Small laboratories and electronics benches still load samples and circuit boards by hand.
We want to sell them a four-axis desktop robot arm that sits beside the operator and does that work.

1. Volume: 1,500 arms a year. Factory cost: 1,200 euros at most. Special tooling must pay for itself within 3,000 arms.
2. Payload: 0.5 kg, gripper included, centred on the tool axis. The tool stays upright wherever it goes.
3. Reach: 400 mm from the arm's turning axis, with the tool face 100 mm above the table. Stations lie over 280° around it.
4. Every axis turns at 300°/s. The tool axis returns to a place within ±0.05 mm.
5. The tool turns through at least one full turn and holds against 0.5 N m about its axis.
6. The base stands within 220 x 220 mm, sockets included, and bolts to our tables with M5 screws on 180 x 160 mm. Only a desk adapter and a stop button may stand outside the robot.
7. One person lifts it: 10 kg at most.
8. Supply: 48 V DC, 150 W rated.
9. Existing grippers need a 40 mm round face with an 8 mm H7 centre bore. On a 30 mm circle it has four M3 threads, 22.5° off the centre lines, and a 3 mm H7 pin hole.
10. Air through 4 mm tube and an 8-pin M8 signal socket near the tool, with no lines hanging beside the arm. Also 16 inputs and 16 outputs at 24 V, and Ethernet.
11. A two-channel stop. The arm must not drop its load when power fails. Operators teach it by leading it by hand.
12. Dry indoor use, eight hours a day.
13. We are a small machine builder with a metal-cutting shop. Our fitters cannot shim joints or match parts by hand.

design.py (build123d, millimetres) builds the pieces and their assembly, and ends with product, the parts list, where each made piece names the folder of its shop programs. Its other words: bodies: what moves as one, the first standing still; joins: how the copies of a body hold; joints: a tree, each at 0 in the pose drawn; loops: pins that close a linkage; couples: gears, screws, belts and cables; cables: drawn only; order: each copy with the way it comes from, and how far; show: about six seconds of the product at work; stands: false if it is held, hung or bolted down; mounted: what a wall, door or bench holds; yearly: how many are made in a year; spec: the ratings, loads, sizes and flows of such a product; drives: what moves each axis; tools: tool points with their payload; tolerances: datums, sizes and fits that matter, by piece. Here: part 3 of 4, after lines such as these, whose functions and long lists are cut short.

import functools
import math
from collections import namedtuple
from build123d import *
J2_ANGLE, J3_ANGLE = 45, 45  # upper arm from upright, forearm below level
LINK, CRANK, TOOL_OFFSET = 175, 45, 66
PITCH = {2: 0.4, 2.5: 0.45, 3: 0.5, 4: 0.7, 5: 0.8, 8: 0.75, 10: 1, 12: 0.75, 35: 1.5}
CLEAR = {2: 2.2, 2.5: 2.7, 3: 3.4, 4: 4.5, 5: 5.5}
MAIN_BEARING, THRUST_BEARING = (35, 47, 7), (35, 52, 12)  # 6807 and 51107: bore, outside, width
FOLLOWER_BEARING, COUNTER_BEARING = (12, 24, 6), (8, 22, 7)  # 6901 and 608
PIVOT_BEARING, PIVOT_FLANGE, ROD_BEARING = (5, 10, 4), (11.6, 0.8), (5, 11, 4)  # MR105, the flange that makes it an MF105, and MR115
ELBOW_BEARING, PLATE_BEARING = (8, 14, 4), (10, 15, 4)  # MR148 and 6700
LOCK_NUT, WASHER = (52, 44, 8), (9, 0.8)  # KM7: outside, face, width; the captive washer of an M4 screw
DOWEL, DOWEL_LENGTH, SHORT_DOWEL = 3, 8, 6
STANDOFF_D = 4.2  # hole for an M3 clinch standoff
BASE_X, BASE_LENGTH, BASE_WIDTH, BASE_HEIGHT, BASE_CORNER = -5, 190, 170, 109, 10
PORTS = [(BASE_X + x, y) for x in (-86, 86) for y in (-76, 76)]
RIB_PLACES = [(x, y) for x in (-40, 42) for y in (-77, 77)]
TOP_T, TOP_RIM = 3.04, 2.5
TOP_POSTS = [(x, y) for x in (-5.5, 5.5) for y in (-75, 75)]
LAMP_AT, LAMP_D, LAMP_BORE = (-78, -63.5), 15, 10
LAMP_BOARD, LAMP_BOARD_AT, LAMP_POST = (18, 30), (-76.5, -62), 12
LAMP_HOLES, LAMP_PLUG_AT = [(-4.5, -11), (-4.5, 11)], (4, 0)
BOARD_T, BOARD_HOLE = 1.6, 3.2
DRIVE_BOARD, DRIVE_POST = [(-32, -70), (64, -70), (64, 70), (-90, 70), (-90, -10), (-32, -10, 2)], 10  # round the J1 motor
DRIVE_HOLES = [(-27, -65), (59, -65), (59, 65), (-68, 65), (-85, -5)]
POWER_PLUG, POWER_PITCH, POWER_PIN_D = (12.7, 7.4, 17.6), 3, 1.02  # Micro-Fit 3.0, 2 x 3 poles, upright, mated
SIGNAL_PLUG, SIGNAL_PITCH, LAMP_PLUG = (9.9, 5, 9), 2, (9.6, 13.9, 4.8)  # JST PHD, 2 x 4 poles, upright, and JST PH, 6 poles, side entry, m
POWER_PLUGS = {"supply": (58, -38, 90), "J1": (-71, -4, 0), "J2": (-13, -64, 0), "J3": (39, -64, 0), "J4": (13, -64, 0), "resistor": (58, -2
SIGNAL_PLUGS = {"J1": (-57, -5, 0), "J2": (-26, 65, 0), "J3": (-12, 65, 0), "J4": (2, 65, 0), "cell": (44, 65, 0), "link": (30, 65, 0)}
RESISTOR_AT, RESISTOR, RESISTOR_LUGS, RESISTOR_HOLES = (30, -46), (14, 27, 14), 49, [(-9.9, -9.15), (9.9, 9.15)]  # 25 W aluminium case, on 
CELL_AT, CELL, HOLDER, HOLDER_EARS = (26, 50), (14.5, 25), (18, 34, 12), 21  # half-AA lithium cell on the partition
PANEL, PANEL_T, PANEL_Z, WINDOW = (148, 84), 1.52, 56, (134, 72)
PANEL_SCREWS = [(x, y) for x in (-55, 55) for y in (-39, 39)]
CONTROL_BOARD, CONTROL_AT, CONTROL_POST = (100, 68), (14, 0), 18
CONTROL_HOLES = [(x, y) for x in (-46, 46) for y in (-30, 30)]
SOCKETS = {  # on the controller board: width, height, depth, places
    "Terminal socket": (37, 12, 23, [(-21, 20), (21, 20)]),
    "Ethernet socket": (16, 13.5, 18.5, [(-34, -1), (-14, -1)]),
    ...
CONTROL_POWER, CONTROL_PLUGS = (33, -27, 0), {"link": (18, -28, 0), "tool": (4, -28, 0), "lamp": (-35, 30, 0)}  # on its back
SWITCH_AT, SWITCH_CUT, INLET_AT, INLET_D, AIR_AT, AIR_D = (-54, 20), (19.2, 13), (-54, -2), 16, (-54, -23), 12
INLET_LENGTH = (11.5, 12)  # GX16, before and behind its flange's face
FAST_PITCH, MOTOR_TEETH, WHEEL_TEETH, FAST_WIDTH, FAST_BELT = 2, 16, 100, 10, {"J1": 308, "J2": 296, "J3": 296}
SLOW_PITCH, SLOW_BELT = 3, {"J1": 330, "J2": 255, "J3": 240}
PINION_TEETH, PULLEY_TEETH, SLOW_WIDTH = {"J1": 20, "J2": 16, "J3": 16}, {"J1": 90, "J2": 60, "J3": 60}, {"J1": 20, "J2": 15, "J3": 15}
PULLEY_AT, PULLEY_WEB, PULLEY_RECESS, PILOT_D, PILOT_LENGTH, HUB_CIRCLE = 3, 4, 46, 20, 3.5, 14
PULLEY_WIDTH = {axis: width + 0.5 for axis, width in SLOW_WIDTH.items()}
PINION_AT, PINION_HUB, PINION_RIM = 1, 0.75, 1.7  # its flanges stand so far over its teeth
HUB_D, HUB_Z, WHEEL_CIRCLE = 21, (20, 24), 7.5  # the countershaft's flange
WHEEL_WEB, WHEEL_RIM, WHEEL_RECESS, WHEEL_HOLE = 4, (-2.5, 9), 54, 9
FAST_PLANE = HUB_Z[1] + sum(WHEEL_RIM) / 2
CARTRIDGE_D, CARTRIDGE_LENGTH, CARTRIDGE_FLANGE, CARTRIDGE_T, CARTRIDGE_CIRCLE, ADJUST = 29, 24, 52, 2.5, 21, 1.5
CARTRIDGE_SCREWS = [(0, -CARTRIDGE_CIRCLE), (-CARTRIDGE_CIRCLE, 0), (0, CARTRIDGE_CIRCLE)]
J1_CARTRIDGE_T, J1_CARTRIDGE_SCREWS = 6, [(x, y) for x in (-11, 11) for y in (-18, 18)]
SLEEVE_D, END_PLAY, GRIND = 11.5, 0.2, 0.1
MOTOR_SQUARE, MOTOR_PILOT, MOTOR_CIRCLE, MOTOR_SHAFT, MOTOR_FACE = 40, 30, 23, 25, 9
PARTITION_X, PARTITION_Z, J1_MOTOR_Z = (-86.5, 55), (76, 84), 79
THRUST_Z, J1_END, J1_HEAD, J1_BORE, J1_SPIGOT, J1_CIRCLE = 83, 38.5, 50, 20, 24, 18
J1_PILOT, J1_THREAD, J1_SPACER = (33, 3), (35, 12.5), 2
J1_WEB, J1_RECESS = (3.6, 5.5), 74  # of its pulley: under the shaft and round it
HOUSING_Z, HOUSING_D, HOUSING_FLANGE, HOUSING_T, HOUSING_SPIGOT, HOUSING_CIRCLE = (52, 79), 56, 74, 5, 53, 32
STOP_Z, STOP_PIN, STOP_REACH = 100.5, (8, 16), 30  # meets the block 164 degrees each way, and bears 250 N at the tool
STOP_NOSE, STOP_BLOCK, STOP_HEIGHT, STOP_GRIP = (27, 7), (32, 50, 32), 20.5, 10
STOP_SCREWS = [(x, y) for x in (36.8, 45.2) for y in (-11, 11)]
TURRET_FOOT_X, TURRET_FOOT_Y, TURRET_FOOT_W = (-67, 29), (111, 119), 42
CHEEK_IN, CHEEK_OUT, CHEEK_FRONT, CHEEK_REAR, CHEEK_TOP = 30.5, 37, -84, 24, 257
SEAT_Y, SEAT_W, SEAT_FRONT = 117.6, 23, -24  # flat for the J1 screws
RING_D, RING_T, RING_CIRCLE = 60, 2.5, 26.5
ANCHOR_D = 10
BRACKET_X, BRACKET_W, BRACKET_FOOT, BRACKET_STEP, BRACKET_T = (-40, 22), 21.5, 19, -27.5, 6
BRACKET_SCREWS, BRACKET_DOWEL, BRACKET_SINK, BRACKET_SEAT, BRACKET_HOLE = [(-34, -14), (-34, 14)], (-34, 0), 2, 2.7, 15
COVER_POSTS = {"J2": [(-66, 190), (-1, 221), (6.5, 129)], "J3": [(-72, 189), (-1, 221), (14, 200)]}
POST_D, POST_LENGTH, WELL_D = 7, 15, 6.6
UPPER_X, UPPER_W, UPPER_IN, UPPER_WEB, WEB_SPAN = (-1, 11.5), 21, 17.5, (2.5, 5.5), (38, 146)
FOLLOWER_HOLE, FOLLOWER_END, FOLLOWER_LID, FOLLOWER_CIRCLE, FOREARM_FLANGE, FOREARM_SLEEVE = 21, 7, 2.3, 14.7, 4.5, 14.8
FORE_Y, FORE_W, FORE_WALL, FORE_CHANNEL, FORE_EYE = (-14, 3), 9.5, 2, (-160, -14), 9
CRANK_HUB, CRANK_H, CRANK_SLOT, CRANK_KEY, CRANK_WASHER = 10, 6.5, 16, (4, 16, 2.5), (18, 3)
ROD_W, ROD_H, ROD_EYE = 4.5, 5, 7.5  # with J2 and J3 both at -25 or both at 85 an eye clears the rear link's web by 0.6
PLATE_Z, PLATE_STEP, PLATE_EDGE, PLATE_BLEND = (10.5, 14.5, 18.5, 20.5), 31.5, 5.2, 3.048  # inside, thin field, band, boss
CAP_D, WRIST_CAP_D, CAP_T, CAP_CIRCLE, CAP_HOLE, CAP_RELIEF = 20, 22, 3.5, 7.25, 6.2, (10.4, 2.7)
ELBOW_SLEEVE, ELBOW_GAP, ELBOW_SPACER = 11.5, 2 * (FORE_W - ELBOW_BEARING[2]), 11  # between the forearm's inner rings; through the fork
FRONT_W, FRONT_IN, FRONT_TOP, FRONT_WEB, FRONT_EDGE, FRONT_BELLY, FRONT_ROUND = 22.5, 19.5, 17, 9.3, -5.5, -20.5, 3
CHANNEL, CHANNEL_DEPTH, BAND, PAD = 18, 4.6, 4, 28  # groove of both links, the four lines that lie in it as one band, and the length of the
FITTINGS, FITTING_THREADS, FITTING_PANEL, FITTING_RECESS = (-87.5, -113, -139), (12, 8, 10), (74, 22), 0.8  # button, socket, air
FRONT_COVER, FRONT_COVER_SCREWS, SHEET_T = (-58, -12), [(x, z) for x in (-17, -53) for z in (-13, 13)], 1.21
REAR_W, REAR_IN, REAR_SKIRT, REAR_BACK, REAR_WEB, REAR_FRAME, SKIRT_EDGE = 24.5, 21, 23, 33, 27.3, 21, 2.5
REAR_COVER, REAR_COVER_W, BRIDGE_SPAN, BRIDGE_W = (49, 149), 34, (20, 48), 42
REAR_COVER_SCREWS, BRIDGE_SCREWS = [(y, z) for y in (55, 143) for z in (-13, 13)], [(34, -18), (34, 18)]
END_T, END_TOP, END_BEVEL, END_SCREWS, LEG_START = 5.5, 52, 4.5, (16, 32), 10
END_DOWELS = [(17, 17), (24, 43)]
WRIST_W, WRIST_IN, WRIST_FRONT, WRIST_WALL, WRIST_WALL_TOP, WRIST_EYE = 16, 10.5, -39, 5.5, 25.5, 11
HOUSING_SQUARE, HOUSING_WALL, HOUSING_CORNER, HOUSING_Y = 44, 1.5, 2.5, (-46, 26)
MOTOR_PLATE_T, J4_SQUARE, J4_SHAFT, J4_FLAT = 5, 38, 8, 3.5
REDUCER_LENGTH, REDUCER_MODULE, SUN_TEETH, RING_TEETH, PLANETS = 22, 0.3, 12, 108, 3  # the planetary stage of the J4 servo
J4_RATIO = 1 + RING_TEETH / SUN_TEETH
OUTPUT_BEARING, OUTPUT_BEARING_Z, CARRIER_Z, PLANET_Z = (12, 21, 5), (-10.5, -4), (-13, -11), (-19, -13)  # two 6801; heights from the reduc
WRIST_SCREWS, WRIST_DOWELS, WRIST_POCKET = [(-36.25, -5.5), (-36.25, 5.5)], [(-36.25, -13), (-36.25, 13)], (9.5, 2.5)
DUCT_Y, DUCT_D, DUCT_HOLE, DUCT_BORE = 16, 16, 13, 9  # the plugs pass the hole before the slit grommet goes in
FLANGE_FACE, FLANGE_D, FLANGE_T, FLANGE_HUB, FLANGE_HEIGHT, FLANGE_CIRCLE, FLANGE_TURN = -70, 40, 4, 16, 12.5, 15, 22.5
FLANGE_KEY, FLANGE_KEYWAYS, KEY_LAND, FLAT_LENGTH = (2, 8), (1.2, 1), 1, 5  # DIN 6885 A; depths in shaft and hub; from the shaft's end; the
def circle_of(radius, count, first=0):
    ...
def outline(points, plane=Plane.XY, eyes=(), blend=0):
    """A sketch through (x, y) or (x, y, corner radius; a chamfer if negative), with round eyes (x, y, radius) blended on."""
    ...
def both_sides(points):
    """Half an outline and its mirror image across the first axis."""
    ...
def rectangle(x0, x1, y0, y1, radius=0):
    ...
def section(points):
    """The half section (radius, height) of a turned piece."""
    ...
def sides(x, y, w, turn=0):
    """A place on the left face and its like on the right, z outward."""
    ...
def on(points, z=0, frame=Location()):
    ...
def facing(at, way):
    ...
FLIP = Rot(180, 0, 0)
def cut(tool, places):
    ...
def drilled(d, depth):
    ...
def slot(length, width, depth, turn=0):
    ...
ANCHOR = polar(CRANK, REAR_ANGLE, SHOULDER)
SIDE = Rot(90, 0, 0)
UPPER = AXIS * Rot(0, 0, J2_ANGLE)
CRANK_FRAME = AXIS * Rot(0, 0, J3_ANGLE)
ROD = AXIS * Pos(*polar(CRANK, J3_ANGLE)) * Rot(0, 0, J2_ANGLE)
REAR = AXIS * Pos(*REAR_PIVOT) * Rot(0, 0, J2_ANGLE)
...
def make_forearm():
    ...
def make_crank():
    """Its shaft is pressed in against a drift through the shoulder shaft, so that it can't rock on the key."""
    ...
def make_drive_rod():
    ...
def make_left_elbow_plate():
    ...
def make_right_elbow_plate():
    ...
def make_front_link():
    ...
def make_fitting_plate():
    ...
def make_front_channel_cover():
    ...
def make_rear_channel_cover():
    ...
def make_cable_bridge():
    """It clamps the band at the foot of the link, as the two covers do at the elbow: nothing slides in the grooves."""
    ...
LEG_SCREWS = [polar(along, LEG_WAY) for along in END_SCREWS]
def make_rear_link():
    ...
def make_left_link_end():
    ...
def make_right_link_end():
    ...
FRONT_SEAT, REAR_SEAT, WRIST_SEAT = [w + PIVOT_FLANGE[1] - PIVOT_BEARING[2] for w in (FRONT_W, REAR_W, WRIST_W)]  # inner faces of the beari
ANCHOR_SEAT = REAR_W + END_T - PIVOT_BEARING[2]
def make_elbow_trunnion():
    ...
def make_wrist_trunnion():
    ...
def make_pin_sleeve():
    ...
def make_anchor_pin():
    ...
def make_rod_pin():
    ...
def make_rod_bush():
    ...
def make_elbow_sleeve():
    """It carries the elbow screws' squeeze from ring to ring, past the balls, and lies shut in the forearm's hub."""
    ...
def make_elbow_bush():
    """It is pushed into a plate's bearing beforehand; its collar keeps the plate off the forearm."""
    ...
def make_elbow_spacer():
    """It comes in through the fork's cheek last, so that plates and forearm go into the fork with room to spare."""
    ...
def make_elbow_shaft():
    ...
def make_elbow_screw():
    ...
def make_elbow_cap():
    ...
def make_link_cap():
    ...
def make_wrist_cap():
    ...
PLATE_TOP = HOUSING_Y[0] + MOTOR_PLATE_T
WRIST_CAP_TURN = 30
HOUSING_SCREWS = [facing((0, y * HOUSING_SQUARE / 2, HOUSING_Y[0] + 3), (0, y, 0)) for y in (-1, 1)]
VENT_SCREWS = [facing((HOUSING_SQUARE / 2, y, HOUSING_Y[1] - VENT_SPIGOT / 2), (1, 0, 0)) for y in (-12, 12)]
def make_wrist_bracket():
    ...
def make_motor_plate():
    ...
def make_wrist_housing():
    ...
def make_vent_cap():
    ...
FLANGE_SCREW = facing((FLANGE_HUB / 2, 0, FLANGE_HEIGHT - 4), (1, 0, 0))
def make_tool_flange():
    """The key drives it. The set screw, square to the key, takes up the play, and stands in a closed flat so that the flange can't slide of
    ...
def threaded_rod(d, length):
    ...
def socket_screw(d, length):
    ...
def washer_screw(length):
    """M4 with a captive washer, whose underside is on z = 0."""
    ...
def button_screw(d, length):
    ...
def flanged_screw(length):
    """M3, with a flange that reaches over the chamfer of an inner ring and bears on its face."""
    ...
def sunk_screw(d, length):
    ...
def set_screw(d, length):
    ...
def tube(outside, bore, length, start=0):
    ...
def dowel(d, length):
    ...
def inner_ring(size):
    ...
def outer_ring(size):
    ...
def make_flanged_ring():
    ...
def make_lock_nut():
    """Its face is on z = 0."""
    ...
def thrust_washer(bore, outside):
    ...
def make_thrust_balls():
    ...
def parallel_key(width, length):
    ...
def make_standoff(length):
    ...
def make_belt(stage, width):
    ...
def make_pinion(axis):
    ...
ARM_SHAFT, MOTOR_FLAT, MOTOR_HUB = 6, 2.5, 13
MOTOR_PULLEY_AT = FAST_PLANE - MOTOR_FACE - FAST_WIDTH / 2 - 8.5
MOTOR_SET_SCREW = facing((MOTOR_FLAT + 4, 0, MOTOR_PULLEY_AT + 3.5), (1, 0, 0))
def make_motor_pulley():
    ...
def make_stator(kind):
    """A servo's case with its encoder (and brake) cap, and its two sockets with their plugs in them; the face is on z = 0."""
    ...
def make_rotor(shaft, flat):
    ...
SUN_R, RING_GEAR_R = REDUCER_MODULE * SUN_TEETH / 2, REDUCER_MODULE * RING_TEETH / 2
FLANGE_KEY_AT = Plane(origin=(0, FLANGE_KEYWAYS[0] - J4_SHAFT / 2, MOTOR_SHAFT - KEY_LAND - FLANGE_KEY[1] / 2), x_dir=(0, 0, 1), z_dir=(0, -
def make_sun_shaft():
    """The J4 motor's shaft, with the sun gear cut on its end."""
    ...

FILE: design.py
def make_reducer_case():
    """It holds the ring gear and, either side of a shoulder, the two output bearings; the face is on z = 0."""
    half, (_, outside, width), (rear, front) = J4_SQUARE / 2, OUTPUT_BEARING, OUTPUT_BEARING_Z
    pilot, bore, back = MOTOR_PILOT / 2, outside / 2, 2.5 - REDUCER_LENGTH
    with BuildPart() as case:
        extrude(outline(rectangle(-half, half, -half, half, 2)), -REDUCER_LENGTH)
        with Locations((0, 0, 2.5)):
            add(drilled(MOTOR_PILOT, 2.5))
        revolve(section([(0, 2.5), (bore, 2.5), (bore, front), (bore - 1, front), (bore - 1, rear + width), (bore, rear + width), (bore, rear), (RING_GEAR_R, rear), (RING_GEAR_R, back), (pilot, back),
                         (pilot, -REDUCER_LENGTH), (0, -REDUCER_LENGTH)]), Axis.Z, mode=Mode.SUBTRACT)
        cut(drilled(3, 8), on(MOTOR_SCREWS))
    return case.part


def make_reducer_shaft():
    (bore, _, width), (rear, front), (low, high), (key, length) = OUTPUT_BEARING, OUTPUT_BEARING_Z, CARRIER_Z, FLANGE_KEY
    journal, collar, r, flat_z = bore / 2, bore / 2 + 1, J4_SHAFT / 2, PLATE_TOP - FLANGE_FACE - FLANGE_SCREW.position.Z
    with BuildPart() as shaft:
        revolve(section([(0, low), (RING_GEAR_R - 2, low), (RING_GEAR_R - 2, high), (collar, high), (collar, rear), (journal, rear), (journal, front + width), (collar, front + width), (collar, front + width + 1),
                         (r, front + width + 1), (r, MOTOR_SHAFT, -0.4), (0, MOTOR_SHAFT)]), Axis.Z)
        with BuildSketch(Plane.XY.offset(PLANET_Z[0])), PolarLocations((RING_GEAR_R + SUN_R) / 2, PLANETS):
            Circle((RING_GEAR_R - SUN_R) / 2 - 0.1)
        extrude(amount=PLANET_Z[1] - PLANET_Z[0])
        cut(slot(length, key, key), [FLANGE_KEY_AT * FLIP])
        extrude(outline(rectangle(J4_FLAT, J4_SHAFT, -r, r), Plane.XY.offset(flat_z)), FLAT_LENGTH / 2, both=True, mode=Mode.SUBTRACT)
    return shaft.part


def make_angled_plug(size):
    """A header with its keyed plug in it; the lead leaves toward +x."""
    depth, width, height = size
    with BuildPart() as plug:
        extrude(outline(rectangle(-depth / 2, depth / 2, -width / 2, width / 2)), height)
        extrude(outline(rectangle(-depth / 4, depth / 2, -width / 6, width / 6)), height + 1)
    return plug.part


def make_upright_plug(size):
    """A header with its keyed plug and latch; the lead leaves upward."""
    width, depth, height = size
    with BuildPart() as plug:
        extrude(outline(rectangle(-width / 2, width / 2, -depth / 2, depth / 2)), 0.56 * height)
        extrude(outline(rectangle(1 - width / 2, width / 2 - 1, 0.2 - depth / 2, depth / 2 - 0.2)), height)
        extrude(outline(rectangle(-1.5, 1.5, 0, depth / 2 + 1), Plane.XY.offset(0.4 * height)), 0.5 * height)
    return plug.part


def make_resistor():
    width, length, height = RESISTOR
    with BuildPart() as resistor:
        extrude(outline(rectangle(-width / 2, width / 2, -length / 2, length / 2)), height)
        for x, y in RESISTOR_HOLES:
            extrude(outline(rectangle(x - 4.1, x + 4.1, y - 4.35, y + 4.35, 1)), 2)
        extrude(outline(rectangle(-0.5, 0.5, -RESISTOR_LUGS / 2, RESISTOR_LUGS / 2), Plane.XY.offset(height / 2 - 2)), 4)
        cut(drilled(CLEAR[3], 2), on(RESISTOR_HOLES, 2))
    return resistor.part


def make_cable_pad():
    """Foam, as squeezed between a cover and the band."""
    with BuildPart() as pad:
        extrude(outline(rectangle(0, PAD, 1 - CHANNEL / 2, CHANNEL / 2 - 1)), BAND - CHANNEL_DEPTH)
    return pad.part


def make_socket(name):
    width, height, depth, _ = SOCKETS[name]
    with BuildPart() as socket:
        extrude(outline(rectangle(-width / 2, width / 2, -height / 2, height / 2)), depth)
        with BuildSketch(Plane.XY.offset(depth)):
            if name in ("Ethernet socket", "USB socket"):
                Rectangle(width - 2.5, height - 2.5)
            else:
                with GridLocations(3.5, 5.5, int(width / 3.5), round(height / 7)):
                    Circle(1.2)
        extrude(amount=-8, mode=Mode.SUBTRACT)
    return socket.part


def make_switch():
    (length, width) = SWITCH_CUT
    with BuildPart() as switch:
        extrude(outline(rectangle(-length / 2 + 0.1, length / 2 - 0.1, -width / 2 + 0.1, width / 2 - 0.1)), -18)
        extrude(outline(rectangle(-10.5, 10.5, -7.5, 7.5, 1)), 2)
        extrude(outline([(-7, 2), (7, 2), (7, 5), (0, 3)], Plane.XZ), 4.5, both=True)
        extrude(outline(both_sides([(-PANEL_T - 0.1, length / 2 + 0.4), (-7, length / 2 - 0.2)]), Plane.ZX), 3, both=True)  # snap arms
    return switch.part


def panel_fitting(thread, below, hexagon, profile, bore, bore_depth):
    """A round fitting that seats on z = 0: thread below, hexagon and turned nose above."""
    top = profile[-1][1]
    with BuildPart() as fitting:
        revolve(section([*threaded_rod(thread, below), (thread / 2, 0), *profile, (0, top)]), Axis.Z)
        if hexagon:
            with BuildSketch():
                RegularPolygon(hexagon[0] / 2, 6, major_radius=False)
            extrude(amount=hexagon[1])
        cut(drilled(bore, bore_depth), on([(0, 0)], top))
    return fitting.part


def make_teach_button():
    with BuildPart() as button:
        add(panel_fitting(FITTING_THREADS[0], 14, None, [(7.5, 0), (7.5, 2), (5.8, 4.8)], 10, 1))
        with Locations((0, 0, 5.2)):
            add(drilled(9.4, 1.5))
    return button.part


def make_signal_socket():
    return panel_fitting(FITTING_THREADS[1], 12, (10.5, 3), [(4.8, 0), (4.8, 10, -0.3)], 8, 6)


def make_air_fitting(thread):
    return panel_fitting(thread, 12, (14, 4), [(6, 0), (6, 10.5), (4.8, 12.5), (4.8, 14), (3.5, 14), (3.5, 16.5), (4.8, 16.5), (4.8, 18.5, -0.5)], 4, 30.5)


def make_power_inlet():
    """GX16: its flange lies behind the panel, on z = 0, and its nut in front."""
    front, back = INLET_LENGTH
    with BuildPart() as inlet:
        revolve(section([(0, -back), (6, -back), (6, -2.5), (9.5, -2.5), (9.5, 0), (INLET_D / 2, 0), (INLET_D / 2, front, -0.5), (0, front)]), Axis.Z)
        cut(drilled(13.2, 9), on([(0, 0)], front))
    return inlet.part


def make_panel_nut(thread):
    with BuildPart() as nut:
        with BuildSketch():
            RegularPolygon(thread / 2 + 1.5, 6, major_radius=False)
            Circle(thread / 2, mode=Mode.SUBTRACT)
        extrude(amount=-3)
    return nut.part


def make_cell_holder():
    (width, length, height), (d, cell) = HOLDER, CELL
    with BuildPart() as holder:
        extrude(outline(rectangle(-width / 2, width / 2, -length / 2, length / 2)), height)
        extrude(outline(rectangle(-4, 4, -HOLDER_EARS - 4, HOLDER_EARS + 4, 3)), 2)
        cut(drilled(d, cell), [facing((0, cell / 2, height - 2), (0, 1, 0))])
        cut(drilled(CLEAR[3], 2), on([(0, -HOLDER_EARS), (0, HOLDER_EARS)], 2))
    return holder.part


def make_cable_bush():
    """Slit, so that it goes round the leads after their plugs have passed."""
    r, depth = J1_BORE / 2, J1_WEB[0]
    with BuildPart() as bush:
        revolve(section([(r - 1, -depth - 0.45), (r, -depth - 0.45), (r + 0.3, -depth), (r, -depth), (r, 0), (r + 1, 0), (r + 1, 1.5, 0.4), (r - 1, 1.5, 1.4)]), Axis.Z)
    return bush.part


def make_grommet():
    gap, neck = TOOL_OFFSET - HOUSING_SQUARE / 2 + WRIST_FRONT, DUCT_HOLE / 2 + 0.15
    with BuildPart() as grommet:
        revolve(section([(DUCT_BORE / 2, -WRIST_WALL - 0.5, 1), (neck, -WRIST_WALL - 0.5, -0.4), (neck, 0), (DUCT_D / 2, 0), (DUCT_D / 2, gap, 1), (DUCT_BORE / 2, gap)]), Axis.Z)
    return grommet.part


# ==== Where the small parts sit
AXES = ("J1", "J2", "J3")
PIVOTS = {  # of the levelling links: both bearings' places; the body and piece that hold their outer rings, and the body of their trunnions; the screws' length
    "front elbow": ([FRONT * p for p in sides(0, 0, FRONT_SEAT)], "front link", "Front link-1", "elbow plates", 20),
    "rear elbow": ([REAR * p for p in sides(0, LINK, REAR_SEAT)], "rear link", "Rear link-1", "elbow plates", 14),
    "upper wrist": ([FRONT * p for p in sides(-LINK, 0, FRONT_SEAT)], "front link", "Front link-1", "wrist", 20),
    "lower wrist": ([WRIST * p for p in sides(0, 0, WRIST_SEAT)], "wrist", "Wrist bracket-1", "forearm", 16),
}
PIVOT_PLACES = [place for pivot in PIVOTS.values() for place in pivot[0]]
FLANGED_PLACES, PLAIN_PLACES = PIVOT_PLACES[::2], PIVOT_PLACES[1::2] + [REAR * p for p in sides(0, 0, ANCHOR_SEAT)]
ROD_EYES = on([(0, 0), (0, LINK)], 0, ROD)
ROD_PLACES = [eye * Pos(0, 0, ROD_W - k * ROD_BEARING[2]) for eye in ROD_EYES for k in (2, 1)]
ELBOW_PLACES, PLATE_PLACES = [[ELBOW * p for p in sides(0, 0, w)] for w in (ELBOW_GAP / 2, PLATE_Z[0])]
MAIN_PLACES = [Pos(0, 0, HOUSING_Z[1] - MAIN_BEARING[2]), Pos(0, 0, HOUSING_Z[0]), LEFT * Pos(0, 0, SHOULDER_Z), RIGHT * Pos(0, 0, SHOULDER_Z)]
FOLLOWER_PLACES = [RIGHT * Pos(0, 0, z) for z in (INNER_BEARING_Z, OUTER_BEARING_Z)]
COUNTER_PLACES = [CARTRIDGE[axis] * Pos(0, 0, z) for axis, (low, high) in COUNTER_SPAN.items() for z in (high - COUNTER_BEARING[2], low)]
COUNTER_SLEEVES = [place * Pos(0, 0, COUNTER_BEARING[2]) for place in COUNTER_PLACES[1::2]]
COUNTER_ENDS = [FAST[axis].large * Pos(0, 0, COUNTER_END[axis]) * FLIP for axis in AXES]
ELBOW_CAPS = [FRONT * p for p in sides(0, 0, FRONT_W)] + [REAR * p for p in sides(0, LINK, REAR_W)]
LINK_CAPS, WRIST_CAPS = [FRONT * p for p in sides(-LINK, 0, FRONT_W, 180)], [WRIST * p for p in sides(0, 0, WRIST_W, WRIST_CAP_TURN)]
ROTOR = {axis: FAST[axis].small * Pos(0, 0, MOTOR_FACE) for axis in AXES}
PULLEY = {axis: SLOW[axis].large * (Pos(0, 0, PULLEY_AT) if axis == "J2" else Pos(0, 0, PULLEY_AT + PULLEY_WIDTH[axis]) * FLIP) for axis in AXES}
PULLEY_FACE = {axis: SHAFT_END[axis] + (J1_WEB[0] if axis == "J1" else PULLEY_WEB) for axis in AXES}  # under its screws' heads
J4_REDUCER = TOOL * Pos(0, 0, PLATE_TOP) * FLIP
J4_MOTOR, OUTPUT_PLACES = J4_REDUCER * Pos(0, 0, -REDUCER_LENGTH), [J4_REDUCER * Pos(0, 0, z) for z in OUTPUT_BEARING_Z]
FLANGE = TOOL * Pos(0, 0, FLANGE_FACE)
LEFT_SHAFT, FOLLOWER, FOREARM_SHAFT = SLOW["J2"].large, RIGHT * Rot(0, 0, -J2_ANGLE), SLOW["J3"].large
FITTING_FACE = FRONT_TOP - FITTING_RECESS + TOP_T
FITTING_PLACES = on([(x, 0) for x in FITTINGS], FITTING_FACE, FRONT_BACK)
FRONT_COVER_FRAME, REAR_COVER_FRAME = FRONT_BACK * Pos(0, 0, FRONT_WEB - SHEET_T) * FLIP, REAR * REAR_BACK_FRAME
PAD_PLACES = [*on([(BRIDGE_SPAN[0], 0), (REAR_COVER[1] - PAD, 0)], 0, REAR_COVER_FRAME), FRONT_COVER_FRAME * Pos(FRONT_COVER[1] - PAD, 0, -SHEET_T)]
HOLDER_FRAME, RESISTOR_FRAME = on([CELL_AT, RESISTOR_AT], PARTITION_Z[1])
POWER_PLACES, SIGNAL_PLACES = [{name: DRIVE_FRAME * Pos(x, y, BOARD_T) * Rot(0, 0, turn) for name, (x, y, turn) in plugs.items()} for plugs in (POWER_PLUGS, SIGNAL_PLUGS)]
CONTROL_PLACES = {name: CONTROL_FRAME * Pos(x, y) * Rot(0, 0, turn) * FLIP for name, (x, y, turn) in {"power": CONTROL_POWER, **CONTROL_PLUGS}.items()}
LAMP_PLUG_PLACE = LAMP_FRAME * Pos(*LAMP_PLUG_AT) * FLIP

if __name__ == "__main__":
    cartridge, sleeve, arm_countershaft, wheel, arm_pulley, pinion = make_cartridge(), make_counter_sleeve(), make_countershaft(), make_wheel(), make_pulley(), make_pinion("J2")
    motor_pulley, rotor, arm_stator, bracket, ring_cover = make_motor_pulley(), make_rotor(ARM_SHAFT, MOTOR_FLAT), make_stator("arm"), make_motor_bracket(), make_ring_cover()
    elbow_trunnion, wrist_trunnion, pin_sleeve, anchor_pin, rod_pin, rod_bush = make_elbow_trunnion(), make_wrist_trunnion(), make_pin_sleeve(), make_anchor_pin(), make_rod_pin(), make_rod_bush()
    elbow_screw, elbow_bush, elbow_spacer, flanged_ring = make_elbow_screw(), make_elbow_bush(), make_elbow_spacer(), make_flanged_ring()
    elbow_cap, link_cap, wrist_cap, cable_bush, cable_pad = make_elbow_cap(), make_link_cap(), make_wrist_cap(), make_cable_bush(), make_cable_pad()
    power_plug, signal_plug, sockets = make_upright_plug(POWER_PLUG), make_upright_plug(SIGNAL_PLUG), {name: make_socket(name) for name in SOCKETS}
    top_post, lamp_post = make_standoff(BASE_HEIGHT - TOP_T - PARTITION_Z[1]), make_standoff(LAMP_POST)
    socket_places = lambda name: on(SOCKETS[name][3], BOARD_T, CONTROL_FRAME)
    assembly = Compound(children=[
        Pos() * make_foot_plate(),  # Foot plate-1
        Pos() * make_base_shell(),  # Base shell-1
        Pos(0, 0, BASE_HEIGHT - TOP_T) * make_front_top_cover(),  # Front top cover-1
        Pos(0, 0, BASE_HEIGHT - TOP_T) * make_rear_top_cover(),  # Rear top cover-1
        Pos(*LAMP_AT, BASE_HEIGHT - TOP_T) * make_lamp_ring(),  # Lamp ring-1
        Pos(*LAMP_AT, BASE_HEIGHT - SHEET_T) * make_lamp_mask(),  # Lamp mask-1
        *[p * FLIP * sunk_screw(4, 12) for p in on(PORTS)],  # Foot screw
        *[p * sunk_screw(3, 8) for p in on(PORTS + TOP_POSTS, BASE_HEIGHT)],  # Top screw
        *[p * top_post for p in on(TOP_POSTS, PARTITION_Z[1])],  # Top post
        *[p * lamp_post for p in on(LAMP_HOLES, -LAMP_POST, LAMP_FRAME)],  # Lamp post
        LAMP_FRAME * make_lamp_board(),  # Lamp board-1
        DRIVE_FRAME * make_drive_board(),  # Drive board-1
        CONTROL_FRAME * make_controller_board(),  # Controller board-1
        *[p * tube(STANDOFF_D, 3, DRIVE_POST) for p in on(DRIVE_HOLES, -DRIVE_POST, DRIVE_FRAME)],  # Drive standoff
        *[p * FLIP * tube(STANDOFF_D, 3, CONTROL_POST) for p in on(CONTROL_HOLES, BOARD_T + CONTROL_POST, CONTROL_FRAME)],  # Controller standoff
        *[p * button_screw(3, 6) for p in on(DRIVE_HOLES, BOARD_T, DRIVE_FRAME) + on(LAMP_HOLES, BOARD_T, LAMP_FRAME)],  # Board screw
        *[p * FLIP * button_screw(3, 6) for p in on(CONTROL_HOLES, 0, CONTROL_FRAME)],  # Board screw
        *[p * power_plug for p in [*POWER_PLACES.values(), CONTROL_PLACES["power"]]],  # Power plug
        *[p * signal_plug for p in [*SIGNAL_PLACES.values(), *[CONTROL_PLACES[name] for name in CONTROL_PLUGS]]],  # Signal plug
        LAMP_PLUG_PLACE * make_angled_plug(LAMP_PLUG),  # Lamp plug-1
        *[p * sockets["Terminal socket"] for p in socket_places("Terminal socket")],  # Terminal socket
        *[p * sockets["Ethernet socket"] for p in socket_places("Ethernet socket")],  # Ethernet socket
        *[p * sockets["USB socket"] for p in socket_places("USB socket")],  # USB socket
        *[p * sockets["Encoder socket"] for p in socket_places("Encoder socket")],  # Encoder socket
        *[p * sockets["Stop socket"] for p in socket_places("Stop socket")],  # Stop socket
        PANEL_FRAME * make_rear_panel(),  # Rear panel-1
        *[p * button_screw(2.5, 5) for p in on(PANEL_SCREWS, 0, PANEL_FRAME)],  # Panel screw
        PANEL_FRAME * Pos(*SWITCH_AT) * make_switch(),  # Power switch-1
        PANEL_FRAME * Pos(*INLET_AT, -PANEL_T) * make_power_inlet(),  # Power inlet-1
        PANEL_FRAME * Pos(*INLET_AT) * FLIP * make_panel_nut(INLET_D),  # Inlet nut-1
        PANEL_FRAME * Pos(*AIR_AT) * panel_fitting(AIR_D, 14, (14, 4), [(5.5, 0), (5.5, 7), (3.5, 7), (3.5, 8.5), (4.8, 8.5), (4.8, 10, -0.5)], 4, 24),  # Air inlet-1
        PANEL_FRAME * Pos(*AIR_AT, -PANEL_T) * make_panel_nut(AIR_D),  # Air nut-1
        HOLDER_FRAME * make_cell_holder(),  # Cell holder-1
        HOLDER_FRAME * facing((0, -CELL[1] / 2, HOLDER[2] - 2), (0, 1, 0)) * dowel(*CELL),  # Cell-1
        *[p * button_screw(3, 6) for p in on(HOLDER_SCREWS, PARTITION_Z[1] + 2)],  # Holder screw
        RESISTOR_FRAME * make_resistor(),  # Braking resistor-1
        *[p * button_screw(3, 8) for p in on(RESISTOR_SCREWS, PARTITION_Z[1] + 2)],  # Resistor screw
        Pos() * make_partition(),  # Partition-1
        *[p * socket_screw(4, 16) for p in on(RIB_PLACES, PARTITION_Z[1])],  # Partition screw
        Pos() * make_j1_housing(),  # J1 housing-1
        *[p * FLIP * socket_screw(4, 12) for p in on(circle_of(HOUSING_CIRCLE, 4, 45), PARTITION_Z[0] - HOUSING_T)],  # Housing screw
        Pos(0, 0, THRUST_Z) * thrust_washer(THRUST_BEARING[0] + 2, THRUST_BEARING[1]),  # Thrust housing washer-1
        Pos(0, 0, THRUST_Z + THRUST_BEARING[2] / 2) * make_thrust_balls(),  # Thrust balls-1
        Pos(0, 0, THRUST_Z + THRUST_BEARING[2]) * FLIP * thrust_washer(THRUST_BEARING[0], THRUST_BEARING[1] - 0.2),  # Thrust shaft washer-1
        Pos() * make_j1_shaft(),  # J1 shaft-1
        Pos(0, 0, HOUSING_Z[0] - J1_SPACER) * make_j1_spacer(),  # J1 spacer-1
        Pos(0, 0, HOUSING_Z[0] - J1_SPACER) * make_lock_nut(),  # Lock nut-1
        facing((-STOP_REACH, 0, STOP_Z), (1, 0, 0)) * dowel(*STOP_PIN),  # Stop pin-1
        Pos(0, 0, PARTITION_Z[1]) * make_stop_block(),  # Stop block-1
        *[p * socket_screw(4, 16) for p in on(STOP_SCREWS, PARTITION_Z[1] + STOP_GRIP)],  # Stop screw
        *[p * inner_ring(MAIN_BEARING) for p in MAIN_PLACES],  # Main bearing inner
        *[p * outer_ring(MAIN_BEARING) for p in MAIN_PLACES],  # Main bearing outer
        CARTRIDGE["J1"] * make_j1_cartridge(),  # J1 cartridge-1
        *[p * washer_screw(16) for p in on(J1_CARTRIDGE_SCREWS, J1_OVER, CARTRIDGE["J1"])],  # J1 cartridge screw
        *[CARTRIDGE[axis] * cartridge for axis in AXES[1:]],  # Cartridge
        *[p * washer_screw(10) for axis in AXES[1:] for p in on(CARTRIDGE_SCREWS, CARTRIDGE_T, CARTRIDGE[axis])],  # Cartridge screw
        *[p * inner_ring(COUNTER_BEARING) for p in COUNTER_PLACES],  # Counter bearing inner
        *[p * outer_ring(COUNTER_BEARING) for p in COUNTER_PLACES],  # Counter bearing outer
        COUNTER_SLEEVES[0] * make_j1_counter_sleeve(),  # J1 counter sleeve-1
        *[p * sleeve for p in COUNTER_SLEEVES[1:]],  # Counter sleeve
        FAST["J1"].large * make_j1_countershaft(),  # J1 countershaft-1
        *[FAST[axis].large * arm_countershaft for axis in AXES[1:]],  # Countershaft
        SLOW["J1"].small * Pos(0, 0, PINION_AT) * make_pinion("J1"),  # J1 pinion-1
        *[SLOW[axis].small * Pos(0, 0, PINION_AT) * pinion for axis in AXES[1:]],  # Pinion
        *[FAST[axis].large * Pos(0, 0, HUB_Z[1]) * wheel for axis in AXES],  # Wheel
        *[p * socket_screw(3, 8) for axis in AXES for p in on(WHEEL_SCREWS, HUB_Z[1] + WHEEL_WEB, FAST[axis].large)],  # Wheel screw
        *[p * dowel(DOWEL, DOWEL_LENGTH) for axis in AXES for p in on(WHEEL_DOWEL_AT, HUB_Z[0], FAST[axis].large)],  # Wheel dowel
        *[p * tube(12, 3.2, 1) for p in COUNTER_ENDS],  # End washer
        *[p * Pos(0, 0, 1) * button_screw(3, 8) for p in COUNTER_ENDS],  # End screw
        PULLEY["J1"] * make_j1_pulley(),  # J1 pulley-1
        *[PULLEY[axis] * arm_pulley for axis in AXES[1:]],  # Pulley
        *[p * socket_screw(3, 8) for axis in AXES for p in on(HUB_SCREWS, PULLEY_FACE[axis], SLOW[axis].large)],  # Pulley screw
        *[p * dowel(DOWEL, DOWEL_LENGTH) for axis in AXES for p in on(HUB_DOWEL_AT, SHAFT_END[axis] - 4.5, SLOW[axis].large)],  # Pulley dowel
        SLOW["J1"].belt * Pos(0, 0, PULLEY_AT + 0.25) * make_belt(SLOW["J1"], SLOW_WIDTH["J1"]),  # J1 second belt-1
        SLOW["J2"].belt * Pos(0, 0, PULLEY_AT + 0.25) * make_belt(SLOW["J2"], SLOW_WIDTH["J2"]),  # J2 second belt-1
        SLOW["J3"].belt * Pos(0, 0, PULLEY_AT + 0.25) * make_belt(SLOW["J3"], SLOW_WIDTH["J3"]),  # J3 second belt-1

        FAST["J1"].belt * Pos(0, 0, FAST_PLANE - FAST_WIDTH / 2) * make_belt(FAST["J1"], FAST_WIDTH),  # J1 first belt-1
        FAST["J2"].belt * Pos(0, 0, FAST_PLANE - FAST_WIDTH / 2) * make_belt(FAST["J2"], FAST_WIDTH),  # J2 first belt-1
        FAST["J3"].belt * Pos(0, 0, FAST_PLANE - FAST_WIDTH / 2) * make_belt(FAST["J3"], FAST_WIDTH),  # J3 first belt-1
        MOTOR["J1"] * make_stator("J1"),  # J1 servo case-1
        ROTOR["J1"] * rotor,  # J1 servo shaft-1
        *[MOTOR[axis] * arm_stator for axis in AXES[1:]],  # Arm servo case
        *[ROTOR[axis] * rotor for axis in AXES[1:]],  # Arm servo shaft
        *[ROTOR[axis] * motor_pulley for axis in AXES],  # Motor pulley
        *[ROTOR[axis] * MOTOR_SET_SCREW * set_screw(3, 4) for axis in AXES],  # Pulley set screw
        *[p * washer_screw(12) for p in on(MOTOR_SCREWS, PARTITION_Z[1] - J1_MOTOR_Z, MOTOR["J1"])],  # J1 motor screw
        *[p * socket_screw(4, 10) for axis in AXES[1:] for p in on(MOTOR_SCREWS, BRACKET_T - BRACKET_SINK, MOTOR[axis])],  # Motor screw
        *[MOTOR[axis] * bracket for axis in AXES[1:]],  # Motor bracket
        *[p * washer_screw(16) for axis in AXES[1:] for p in on(BRACKET_SCREWS, 0, MOTOR[axis])],  # Bracket screw
        *[p * dowel(DOWEL, DOWEL_LENGTH) for axis in AXES[1:] for p in on([BRACKET_DOWEL], -MOTOR_FACE - 4.5, MOTOR[axis])],  # Bracket dowel
        SIDE * make_turret(),  # Turret-1
        *[p * socket_screw(4, 12) for p in on(TURRET_SCREWS, SEAT_Y)],  # Turret screw
        Pos(*TURRET_DOWEL, TURRET_FOOT_Y[0] - 4.5) * dowel(DOWEL, DOWEL_LENGTH),  # Turret dowel-1
        *[p * cable_bush for p in (Pos(0, 0, SEAT_Y), PULLEY["J1"] * FLIP)],  # Cable bush
        *[face * ring_cover for face in (LEFT, RIGHT)],  # Ring cover
        *[p * sunk_screw(2.5, 8) for face in (LEFT, RIGHT) for p in on(circle_of(RING_CIRCLE, 4, 45), RING_T, face)],  # Ring screw
        SIDE * make_left_cover(),  # Left cover-1
        SIDE * make_right_cover(),  # Right cover-1
        SIDE * make_motor_cover(),  # Motor cover-1
        *[SIDE * sides(x, y, CHEEK_OUT + POST_LENGTH)[axis == "J3"] * socket_screw(3, 20) for axis in AXES[1:] for x, y in COVER_POSTS[axis]],  # Cover screw
        UPPER * make_upper_arm(),  # Upper arm-1
        LEFT_SHAFT * make_shoulder_shaft(),  # Shoulder shaft-1
        LEFT_SHAFT * Pos(*EAR_DOWEL, EAR - 3.5) * dowel(DOWEL, DOWEL_LENGTH),  # Shoulder dowel-1
        *[p * socket_screw(3, 16) for p in on(EAR_SCREWS, EAR + 9, LEFT_SHAFT)],  # Shoulder screw
        FOLLOWER * make_follower(),  # Follower-1
        FOLLOWER * make_follower_ring(),  # Follower ring-1
        *[p * sunk_screw(3, 25) for p in on(FOLLOWER_SCREWS, FOLLOWER_END + FOLLOWER_LID, FOLLOWER)],  # Follower screw
        *[p * inner_ring(FOLLOWER_BEARING) for p in FOLLOWER_PLACES],  # Follower bearing inner
        *[p * outer_ring(FOLLOWER_BEARING) for p in FOLLOWER_PLACES],  # Follower bearing outer
        FOREARM_SHAFT * make_forearm_shaft(),  # Forearm shaft-1
        FOLLOWER_PLACES[0] * Pos(0, 0, FOLLOWER_BEARING[2]) * make_follower_sleeve(),  # Follower sleeve-1
        RIGHT * Pos(0, 0, FORE_W - CHEEK_OUT) * make_crank_sleeve(),  # Crank sleeve-1
        FOREARM_SHAFT * CRANK_KEY_AT * parallel_key(*CRANK_KEY[:2]),  # Crank key-1
        CRANK_FRAME * make_crank(),  # Crank-1
        CRANK_FRAME * Pos(0, 0, FORE_W) * make_crank_washer(),  # Crank washer-1
        CRANK_FRAME * Pos(0, 0, FORE_W + CRANK_WASHER[1]) * sunk_screw(4, 12),  # Crank screw-1
        ROD * make_drive_rod(),  # Drive rod-1
        *[p * inner_ring(ROD_BEARING) for p in ROD_PLACES],  # Rod bearing inner
        *[p * outer_ring(ROD_BEARING) for p in ROD_PLACES],  # Rod bearing outer
        *[p * FLIP * rod_pin for p in ROD_EYES],  # Rod pin
        *[p * rod_bush for p in ROD_EYES],  # Rod bush
        *[p * Pos(0, 0, FORE_W) * sunk_screw(3, 8) for p in ROD_EYES],  # Rod screw
        FORE * make_forearm(),  # Forearm-1
        ELBOW * make_left_elbow_plate(),  # Left elbow plate-1
        ELBOW * make_right_elbow_plate(),  # Right elbow plate-1
        ELBOW * make_elbow_shaft(),  # Elbow shaft-1
        ELBOW * Pos(0, 0, -ELBOW_GAP / 2) * make_elbow_sleeve(),  # Elbow sleeve-1
        *[ELBOW * p * elbow_screw for p in sides(0, 0, UPPER_W)],  # Elbow screw
        *[ELBOW * p * elbow_bush for p in sides(0, 0, 0)],  # Elbow bush
        *[ELBOW * p * elbow_spacer for p in sides(0, 0, PLATE_Z[1])],  # Elbow spacer
        *[p * inner_ring(ELBOW_BEARING) for p in ELBOW_PLACES],  # Elbow bearing inner
        *[p * outer_ring(ELBOW_BEARING) for p in ELBOW_PLACES],  # Elbow bearing outer
        *[p * inner_ring(PLATE_BEARING) for p in PLATE_PLACES],  # Plate bearing inner
        *[p * outer_ring(PLATE_BEARING) for p in PLATE_PLACES],  # Plate bearing outer
        *[p * inner_ring(PIVOT_BEARING) for p in FLANGED_PLACES],  # Flanged bearing inner
        *[p * flanged_ring for p in FLANGED_PLACES],  # Flanged bearing outer
        *[p * inner_ring(PIVOT_BEARING) for p in PLAIN_PLACES],  # Pivot bearing inner
        *[p * outer_ring(PIVOT_BEARING) for p in PLAIN_PLACES],  # Pivot bearing outer
        *[p * elbow_trunnion for p in PIVOT_PLACES[:4]],  # Elbow trunnion
        *[p * wrist_trunnion for p in PIVOT_PLACES[4:]],  # Wrist trunnion
        *[FRONT * Pos(x, 0) * pin_sleeve for x in (0, -LINK)],  # Pin sleeve
        *[SIDE * p * anchor_pin for p in sides(*ANCHOR, 0)],  # Anchor pin
        *[SIDE * p * Pos(0, 0, ANCHOR_D / 2 - 0.01 + 4 - ANCHOR_WALL) * set_screw(3, 4) for p in ANCHOR_SCREWS],  # Anchor screw
        *[p * elbow_cap for p in ELBOW_CAPS],  # Elbow cap
        *[p * link_cap for p in LINK_CAPS],  # Link cap
        *[p * wrist_cap for p in WRIST_CAPS],  # Wrist cap
        *[p * sunk_screw(2, 6) for face in ELBOW_CAPS + LINK_CAPS + WRIST_CAPS for p in on(circle_of(CAP_CIRCLE, 3), CAP_T, face)],  # Cap screw
        *[p * Pos(0, 0, PIVOT_BEARING[2]) * flanged_screw(PIVOTS["front elbow"][4]) for p in PIVOTS["front elbow"][0] + PIVOTS["upper wrist"][0]],  # Pin screw
        *[p * Pos(0, 0, PIVOT_BEARING[2]) * flanged_screw(PIVOTS["rear elbow"][4]) for p in PIVOTS["rear elbow"][0]],  # Rear pin screw
        *[p * Pos(0, 0, PIVOT_BEARING[2]) * flanged_screw(PIVOTS["lower wrist"][4]) for p in PIVOTS["lower wrist"][0]],  # Wrist pin screw
        REAR * make_rear_link(),  # Rear link-1
        REAR * make_left_link_end(),  # Left link end-1
        REAR * make_right_link_end(),  # Right link end-1
        *[REAR * sides(x, y, REAR_W + END_T - 3)[k] * socket_screw(3, 6) for k in (0, 1) for x, y in LEG_SCREWS],  # Leg screw
        *[REAR * sides(x, y, REAR_W - SHORT_DOWEL / 2)[k] * dowel(DOWEL, SHORT_DOWEL) for k in (0, 1) for x, y in END_DOWELS],  # Leg dowel
        REAR_COVER_FRAME * Pos(0, 0, SHEET_T) * make_rear_channel_cover(),  # Rear channel cover-1
        *[p * button_screw(2.5, 5) for p in on(REAR_COVER_SCREWS, SHEET_T, REAR_COVER_FRAME)],  # Channel screw
        REAR_COVER_FRAME * Pos(0, 0, TOP_T) * make_cable_bridge(),  # Cable bridge-1
        *[p * sunk_screw(2.5, 8) for p in on(BRIDGE_SCREWS, TOP_T, REAR_COVER_FRAME)],  # Bridge screw
        *[p * cable_pad for p in PAD_PLACES],  # Cable pad
        FRONT * make_front_link(),  # Front link-1
        FRONT_COVER_FRAME * make_front_channel_cover(),  # Front channel cover-1
        *[p * button_screw(2.5, 5) for p in on(FRONT_COVER_SCREWS, 0, FRONT_COVER_FRAME)],  # Channel screw
        FITTING_PLACES[1] * make_fitting_plate(),  # Fitting plate-1
        FITTING_PLACES[0] * make_teach_button(),  # Teach button-1
        FITTING_PLACES[1] * make_signal_socket(),  # Signal socket-1
        FITTING_PLACES[2] * make_air_fitting(FITTING_THREADS[2]),  # Air fitting-1
        WRIST * make_wrist_bracket(),  # Wrist bracket-1
        WRIST * facing((WRIST_FRONT, DUCT_Y, 0), (-1, 0, 0)) * make_grommet(),  # Grommet-1
        TOOL * make_motor_plate(),  # Motor plate-1
        *[p * FLIP * socket_screw(3, 8) for p in on(WRIST_SCREWS, HOUSING_Y[0] + WRIST_POCKET[1], TOOL * Pos(TOOL_OFFSET, 0))],  # Wrist screw
        *[p * dowel(DOWEL, SHORT_DOWEL) for p in on(WRIST_DOWELS, PLATE_TOP - SHORT_DOWEL / 2, TOOL * Pos(TOOL_OFFSET, 0))],  # Wrist dowel
        J4_MOTOR * make_stator("J4"),  # J4 servo case-1
        J4_MOTOR * make_sun_shaft(),  # J4 servo shaft-1
        J4_REDUCER * make_reducer_case(),  # J4 reducer case-1
        J4_REDUCER * make_reducer_shaft(),  # J4 reducer shaft-1
        *[p * inner_ring(OUTPUT_BEARING) for p in OUTPUT_PLACES],  # Output bearing inner
        *[p * outer_ring(OUTPUT_BEARING) for p in OUTPUT_PLACES],  # Output bearing outer
        *[p * FLIP * sunk_screw(3, 10) for p in on(MOTOR_SCREWS, HOUSING_Y[0], TOOL)],  # J4 screw
        TOOL * make_wrist_housing(),  # Wrist housing-1
        TOOL * make_vent_cap(),  # Vent cap-1
        *[TOOL * p * sunk_screw(2, 4) for p in HOUSING_SCREWS],  # Skirt screw
        *[TOOL * p * socket_screw(2, 5) for p in VENT_SCREWS],  # Vent screw
        J4_REDUCER * FLANGE_KEY_AT * parallel_key(*FLANGE_KEY),  # Flange key-1
        FLANGE * make_tool_flange(),  # Tool flange-1
        FLANGE * FLANGE_SCREW * Pos(0, 0, J4_FLAT + 5 - FLANGE_HUB / 2) * set_screw(4, 5),  # Flange screw-1
    ])


# ==== The product
def copies(name, first, last=None):
    return [f"{name}-{k}" for k in range(first, (last or first) + 1)]


def one(*names):
    return [f"{name}-1" for name in names]


def bearing(name, *numbers):
    return [f"{name} bearing {part}-{k}" for k in numbers for part in ("inner", "outer")]


def thread(d, start, end, male=False, pitch=None):
    return {"male": male, "d": d, "pitch": pitch or PITCH[d], "from": list(start), "to": list(end)}


def at(frame, x=0, y=0, z=0):
    return [round(v, 3) for v in (frame * Pos(x, y, z)).position]


def way(frame, x, y, z):
    return [round(v, 4) for v in (frame * Pos(x, y, z)).position - frame.position]


ALU, PROFILE, SHEET, STEEL, STAINLESS = "aluminium 6061-T6", "aluminium 6063-T6", "aluminium 5052-H32", "steel C45", "stainless steel 303"
SILVER, BLACK, SMOKE, BRIGHT, BLACKENED = "#d8d9db anodised aluminium", "#1c1c1e anodised aluminium", "#626264 smoked translucent plastic", "stainless steel", "blackened steel"
MADE = {
    (ALU, SILVER): ["Foot plate", "Partition", "J1 housing", "Cartridge", "J1 cartridge", "Wheel", "Pulley", "J1 pulley", "Motor bracket", "Ring cover", "Left link end", "Right link end", "Wrist bracket",
                    "Motor plate", "Vent cap"],
    (ALU, BLACK): ["Upper arm", "Forearm", "Crank", "Drive rod", "Left elbow plate", "Right elbow plate"],
    (PROFILE, SILVER): ["Base shell", "Front link", "Rear link", "Wrist housing"],
    (SHEET, SILVER): ["Front channel cover", "Rear channel cover", "Fitting plate"],
    (SHEET, BLACK): ["Front top cover", "Rear top cover", "Lamp mask", "Rear panel", "Cable bridge"],
    ("aluminium A356", "#d0d1d3 paint"): ["Turret"],
    (STEEL, BLACKENED): ["J1 shaft", "J1 spacer", "Stop block", "Counter sleeve", "J1 counter sleeve", "Shoulder shaft", "Follower", "Follower ring", "Forearm shaft", "Follower sleeve", "Crank washer",
                         "Anchor pin", "Elbow spacer"],
    ("alloy steel 42CrMo4", BLACKENED): ["Countershaft", "J1 countershaft"],
    (STAINLESS, BRIGHT): ["Crank sleeve", "Rod pin", "Rod bush", "Elbow shaft", "Elbow sleeve", "Elbow bush", "Elbow screw", "Elbow trunnion", "Wrist trunnion", "Pin sleeve", "Tool flange"],
    (STAINLESS, "#939598 stainless steel"): ["Elbow cap", "Link cap", "Wrist cap"],
    ("PC", SMOKE): ["Left cover", "Right cover", "Motor cover"],
    ("acrylic", "#7fb6dc plastic"): ["Lamp ring"],
    ("FR4", "green plastic"): ["Drive board", "Controller board", "Lamp board"],
}
STANDARD = {
    "ISO10642 M4x12": ["Foot screw", "Crank screw"], "ISO10642 M3x8": ["Top screw", "Rod screw"], "ISO10642 M3x10": ["J4 screw"], "ISO10642 M3x25": ["Follower screw"],
    "ISO10642 M2.5x8": ["Ring screw", "Bridge screw"], "ISO10642 M2x6": ["Cap screw"], "ISO10642 M2x4": ["Skirt screw"],
    "ISO7380 M3x6": ["Board screw", "Holder screw"], "ISO7380 M3x8": ["End screw", "Resistor screw"],
    "ISO7380 M2.5x5": ["Panel screw", "Channel screw"],
    "ISO4762 M4x16": ["Partition screw", "Stop screw"], "ISO4762 M4x12": ["Housing screw", "Turret screw"], "ISO4762 M4x10": ["Motor screw"],
    "ISO4762 M3x20": ["Cover screw"], "ISO4762 M3x16": ["Shoulder screw"], "ISO4762 M3x8": ["Pulley screw", "Wheel screw", "Wrist screw"],
    "ISO4762 M3x6": ["Leg screw"], "ISO4762 M2x5": ["Vent screw"], "ISO4026 M3x4": ["Pulley set screw", "Anchor screw"], "ISO4026 M4x5": ["Flange screw"],
    "ISO2338 3x8": ["Pulley dowel", "Wheel dowel", "Bracket dowel", "Turret dowel", "Shoulder dowel"], "ISO2338 3x6": ["Leg dowel", "Wrist dowel"], "ISO2338 8x16": ["Stop pin"],
    "STANDOFF M3x10": ["Drive standoff"], "STANDOFF M3x18": ["Controller standoff"],
    "BEARING 608": ["Counter bearing inner", "Counter bearing outer"], "BEARING 6901": ["Follower bearing inner", "Follower bearing outer"],
}


def bought(name, material, finish, grams, *threads, **words):
    return {"bought": name, "material": material, "finish": finish, "grams": grams, **({"threads": list(threads)} if threads else {}), **words}


def unit(name, parts, material="bearing steel 100Cr6", finish="ground steel"):
    return {piece: bought(name, material, finish, grams) for piece, grams in parts.items()}


def servo(piece, name, case, shaft, d):
    holes = [thread(d, (x, y, 0), (x, y, -8)) for x, y in MOTOR_SCREWS]
    return {f"{piece} case": bought(name, "aluminium", "black paint", case, *holes), f"{piece} shaft": bought(name, "steel", "bright steel", shaft)}


def with_washer(length):
    return bought(f"socket cap screw M4 x {length}, 8.8, with captive washer DIN 6900", "steel", "black steel", round(1.2 + 0.08 * length, 1), thread(4, (0, 0, 0), (0, 0, WASHER[1] - length), True))


def with_flange(length):
    return bought(f"flanged button head screw ISO 7380-2 M3 x {length}, stainless A2", "stainless steel", BRIGHT, round(0.3 + 0.045 * length, 1), thread(3, (0, 0, 0), (0, 0, -length), True))


def standoff(length, grams):
    return bought(f"male-female hexagon standoff M3 x {length:.0f} + 6, brass", "brass", "brass", grams, thread(3, (0, 0, -0.75), (0, 0, -6), True), thread(3, (0, 0, length), (0, 0, length - 6)))


J4_SERVO = (f"geared servo motor 48 V 30 W, 0.095 N m at 3000 rpm, 38 frame, flat, with multi-turn absolute encoder and planetary reducer {J4_RATIO:g} to 1 (1 N m rated, 3 N m peak, backlash 10 arcmin), "
            "keyed output shaft on two 6801 ball bearings")
PIECES = {name: {"folder": name.lower().replace(" ", "_"), "material": material, "finish": finish} for (material, finish), names in MADE.items() for name in names}
PIECES["J1 shaft"]["threads"] = [thread(J1_THREAD[0], (0, 0, J1_END + J1_PILOT[1]), (0, 0, J1_END + J1_THREAD[1]), True)]
PIECES["Elbow screw"]["threads"] = [thread(4, (0, 0, -1.5), (0, 0, -8), True)]
PIECES["Elbow shaft"]["threads"] = [thread(4, (0, 0, s * (UPPER_W - END_PLAY)), (0, 0, s * (UPPER_W - END_PLAY - 10))) for s in (1, -1)]
PIECES |= {name: {"bought": standard} for standard, names in STANDARD.items() for name in names}
for name in ("Cap screw", "Rod screw", "Leg screw", "Skirt screw", "Flange screw", "Channel screw", "Anchor screw"):
    PIECES[name]["finish"] = BRIGHT
PIECES |= {
    **unit("ball bearing 6807-2Z, 35 x 47 x 7", {"Main bearing inner": 11, "Main bearing outer": 18}),
    **unit("ball bearing MR105-2Z, 5 x 10 x 4", {"Pivot bearing inner": 0.4, "Pivot bearing outer": 0.9}),
    **unit("flanged ball bearing MF105-2Z, 5 x 10 x 4", {"Flanged bearing inner": 0.4, "Flanged bearing outer": 1}),
    **unit("ball bearing MR115-2Z, 5 x 11 x 4", {"Rod bearing inner": 0.5, "Rod bearing outer": 1.1}),
    **unit("ball bearing MR148-2Z, 8 x 14 x 4", {"Elbow bearing inner": 0.8, "Elbow bearing outer": 1.4}),
    **unit("ball bearing 6700-2Z, 10 x 15 x 4", {"Plate bearing inner": 0.7, "Plate bearing outer": 1.2}),
    **unit("thrust ball bearing 51107, 35 x 52 x 12", {"Thrust housing washer": 29, "Thrust balls": 24, "Thrust shaft washer": 32}),
    **servo("J1 servo", "servo motor 48 V 75 W, 0.24 N m at 3000 rpm, 40 frame, with multi-turn absolute encoder", 423, 7, 4),
    **servo("Arm servo", "servo motor 48 V 50 W, 0.16 N m at 3000 rpm, 40 frame, with 24 V power-off brake and multi-turn absolute encoder", 543, 7, 4),
    "J4 servo case": bought(J4_SERVO, "aluminium", "black paint", 155),
    "J4 reducer case": bought(J4_SERVO, "aluminium", "black paint", 68, *[thread(3, (x, y, 0), (x, y, -8)) for x, y in MOTOR_SCREWS]),
    **unit(J4_SERVO, {"J4 servo shaft": 3, "J4 reducer shaft": 52}, "steel", "bright steel"),
    **unit(J4_SERVO, {"Output bearing inner": 2.3, "Output bearing outer": 3.7}),
    **{f"{axis} first belt": bought(f"timing belt 2GT, {FAST_WIDTH} wide, endless, {FAST_BELT[axis]} long, {FAST[axis].teeth} teeth", "rubber", "black rubber", 4, flexible=True) for axis in AXES},
    **{f"{axis} second belt": bought(f"timing belt 3GT, {SLOW_WIDTH[axis]} wide, endless, {SLOW_BELT[axis]} long, {SLOW[axis].teeth} teeth", "rubber", "black rubber", grams, flexible=True)
       for axis, grams in zip(AXES, (16, 9, 9))},
    **{name: bought(f"timing pulley 3GT, {PINION_TEETH[axis]} teeth, {SLOW_WIDTH[axis]} mm belt, plain bore 8 P7", "steel", "black steel", grams) for name, axis, grams in (("J1 pinion", "J1", 36), ("Pinion", "J2", 16))},
    "Motor pulley": bought("timing pulley 2GT, 16 teeth, 10 mm belt, bore 6", "aluminium 6061", "aluminium", 4, thread(3, (ARM_SHAFT / 2, 0, MOTOR_PULLEY_AT + 3.5), (MOTOR_HUB / 2, 0, MOTOR_PULLEY_AT + 3.5))),
    "Crank key": bought("parallel key DIN6885 A 4 x 4 x 16, steel C45", STEEL, "bright steel", 1.9),
    "Flange key": bought("parallel key DIN6885 A 2 x 2 x 8, steel C45", STEEL, "bright steel", 0.24),
    "Lock nut": bought("self-locking shaft nut M35 x 1.5, KM7 size", "steel", "black steel", 53, thread(J1_THREAD[0], (0, 0, 0), (0, 0, -LOCK_NUT[2]))),
    "Cartridge screw": with_washer(10), "J1 motor screw": with_washer(12), "J1 cartridge screw": with_washer(16), "Bracket screw": with_washer(16),
    **{name: with_flange(PIVOTS[pivot][4]) for name, pivot in (("Pin screw", "front elbow"), ("Rear pin screw", "rear elbow"), ("Wrist pin screw", "lower wrist"))},
    "End washer": bought("penny washer M3 x 12 x 1", "steel", "zinc steel", 0.8),
    "Top post": standoff(BASE_HEIGHT - TOP_T - PARTITION_Z[1], 4.8),
    "Lamp post": standoff(LAMP_POST, 2.7),
    "Power plug": bought("connector Micro-Fit 3.0, 2 x 3 poles, 8.5 A, AWG 20 to 24, upright header with keyed plug", "PA66", "black plastic", 2.5),
    "Signal plug": bought("connector JST PHD, 2 x 4 poles, 3 A, AWG 22 to 28, upright header with keyed plug", "PA66", "white plastic", 1),
    "Lamp plug": bought("connector JST PH 6-pole, 2 A, side-entry header with keyed plug", "PA66", "white plastic", 1),
    "Braking resistor": bought("wirewound resistor 15 ohm in an aluminium case, rated 25 W, 3 W mean", "aluminium", "gold anodised aluminium", 14),
    "Terminal socket": bought("I/O terminal socket 2 x 10 poles, 3.5 mm, 24 V", "PA66", "black plastic", 10),
    "Ethernet socket": bought("RJ45 socket with magnetics, upright", "steel", "nickel", 5),
    "USB socket": bought("USB 2.0 A socket, upright", "steel", "nickel", 2),
    "Encoder socket": bought("terminal socket 6 poles, 3.5 mm", "PA66", "green plastic", 4),
    "Stop socket": bought("terminal socket 4 poles, 3.5 mm, for a two-channel stop button", "PA66", "green plastic", 3),
    "Power switch": bought("rocker switch 21 x 15, snap-in, 1-pole, 10 A", "PA66", "black plastic", 4),
    "Power inlet": bought("DC panel socket GX16, 2 poles, 48 V 7 A", "zinc", "nickel", 12, thread(INLET_D, (0, 0, 0), (0, 0, INLET_LENGTH[0]), True, 1)),
    "Inlet nut": bought("panel nut M16 x 1", "brass", "nickel", 2, thread(INLET_D, (0, 0, 0), (0, 0, -3), pitch=1)),
    "Air inlet": bought("push-in bulkhead fitting M12 x 0.75, 4 mm tube, 10 bar", "brass", "nickel", 14, thread(AIR_D, (0, 0, 0), (0, 0, -14), True)),
    "Air nut": bought("panel nut M12 x 0.75", "brass", "nickel", 2, thread(AIR_D, (0, 0, 0), (0, 0, -3))),
    "Teach button": bought("panel push button 12 mm, momentary, 2 A", "stainless steel", BRIGHT, 9, thread(12, (0, 0, 0), (0, 0, -14), True)),
    "Signal socket": bought("circular connector M8, 8 pins, panel, 30 V 1.5 A", "brass", "nickel", 6, thread(8, (0, 0, 0), (0, 0, -12), True)),
    "Air fitting": bought("push-in bulkhead fitting M10 x 1, 4 mm tube, 10 bar", "brass", "nickel", 15, thread(10, (0, 0, 0), (0, 0, -12), True)),
    "Cell holder": bought("clip holder for a half-AA cell, with leads", "PA66", "black plastic", 4),
    "Cell": bought("lithium primary cell ER14250, 3.6 V", "steel", "white plastic", 9),
    "Cable bush": bought("slit nylon snap bush for a 20 hole, bore 18", "PA66", "black plastic", 0.6),
    "Grommet": bought("slit rubber cable grommet for a 13 hole, bore 9", "rubber", "grey rubber", 0.7),
    "Cable pad": bought("self-adhesive EPDM foam strip 16 x 1, 28 long", "foam", "black rubber", 0.1),
}

BODIES = {
    "base": [],
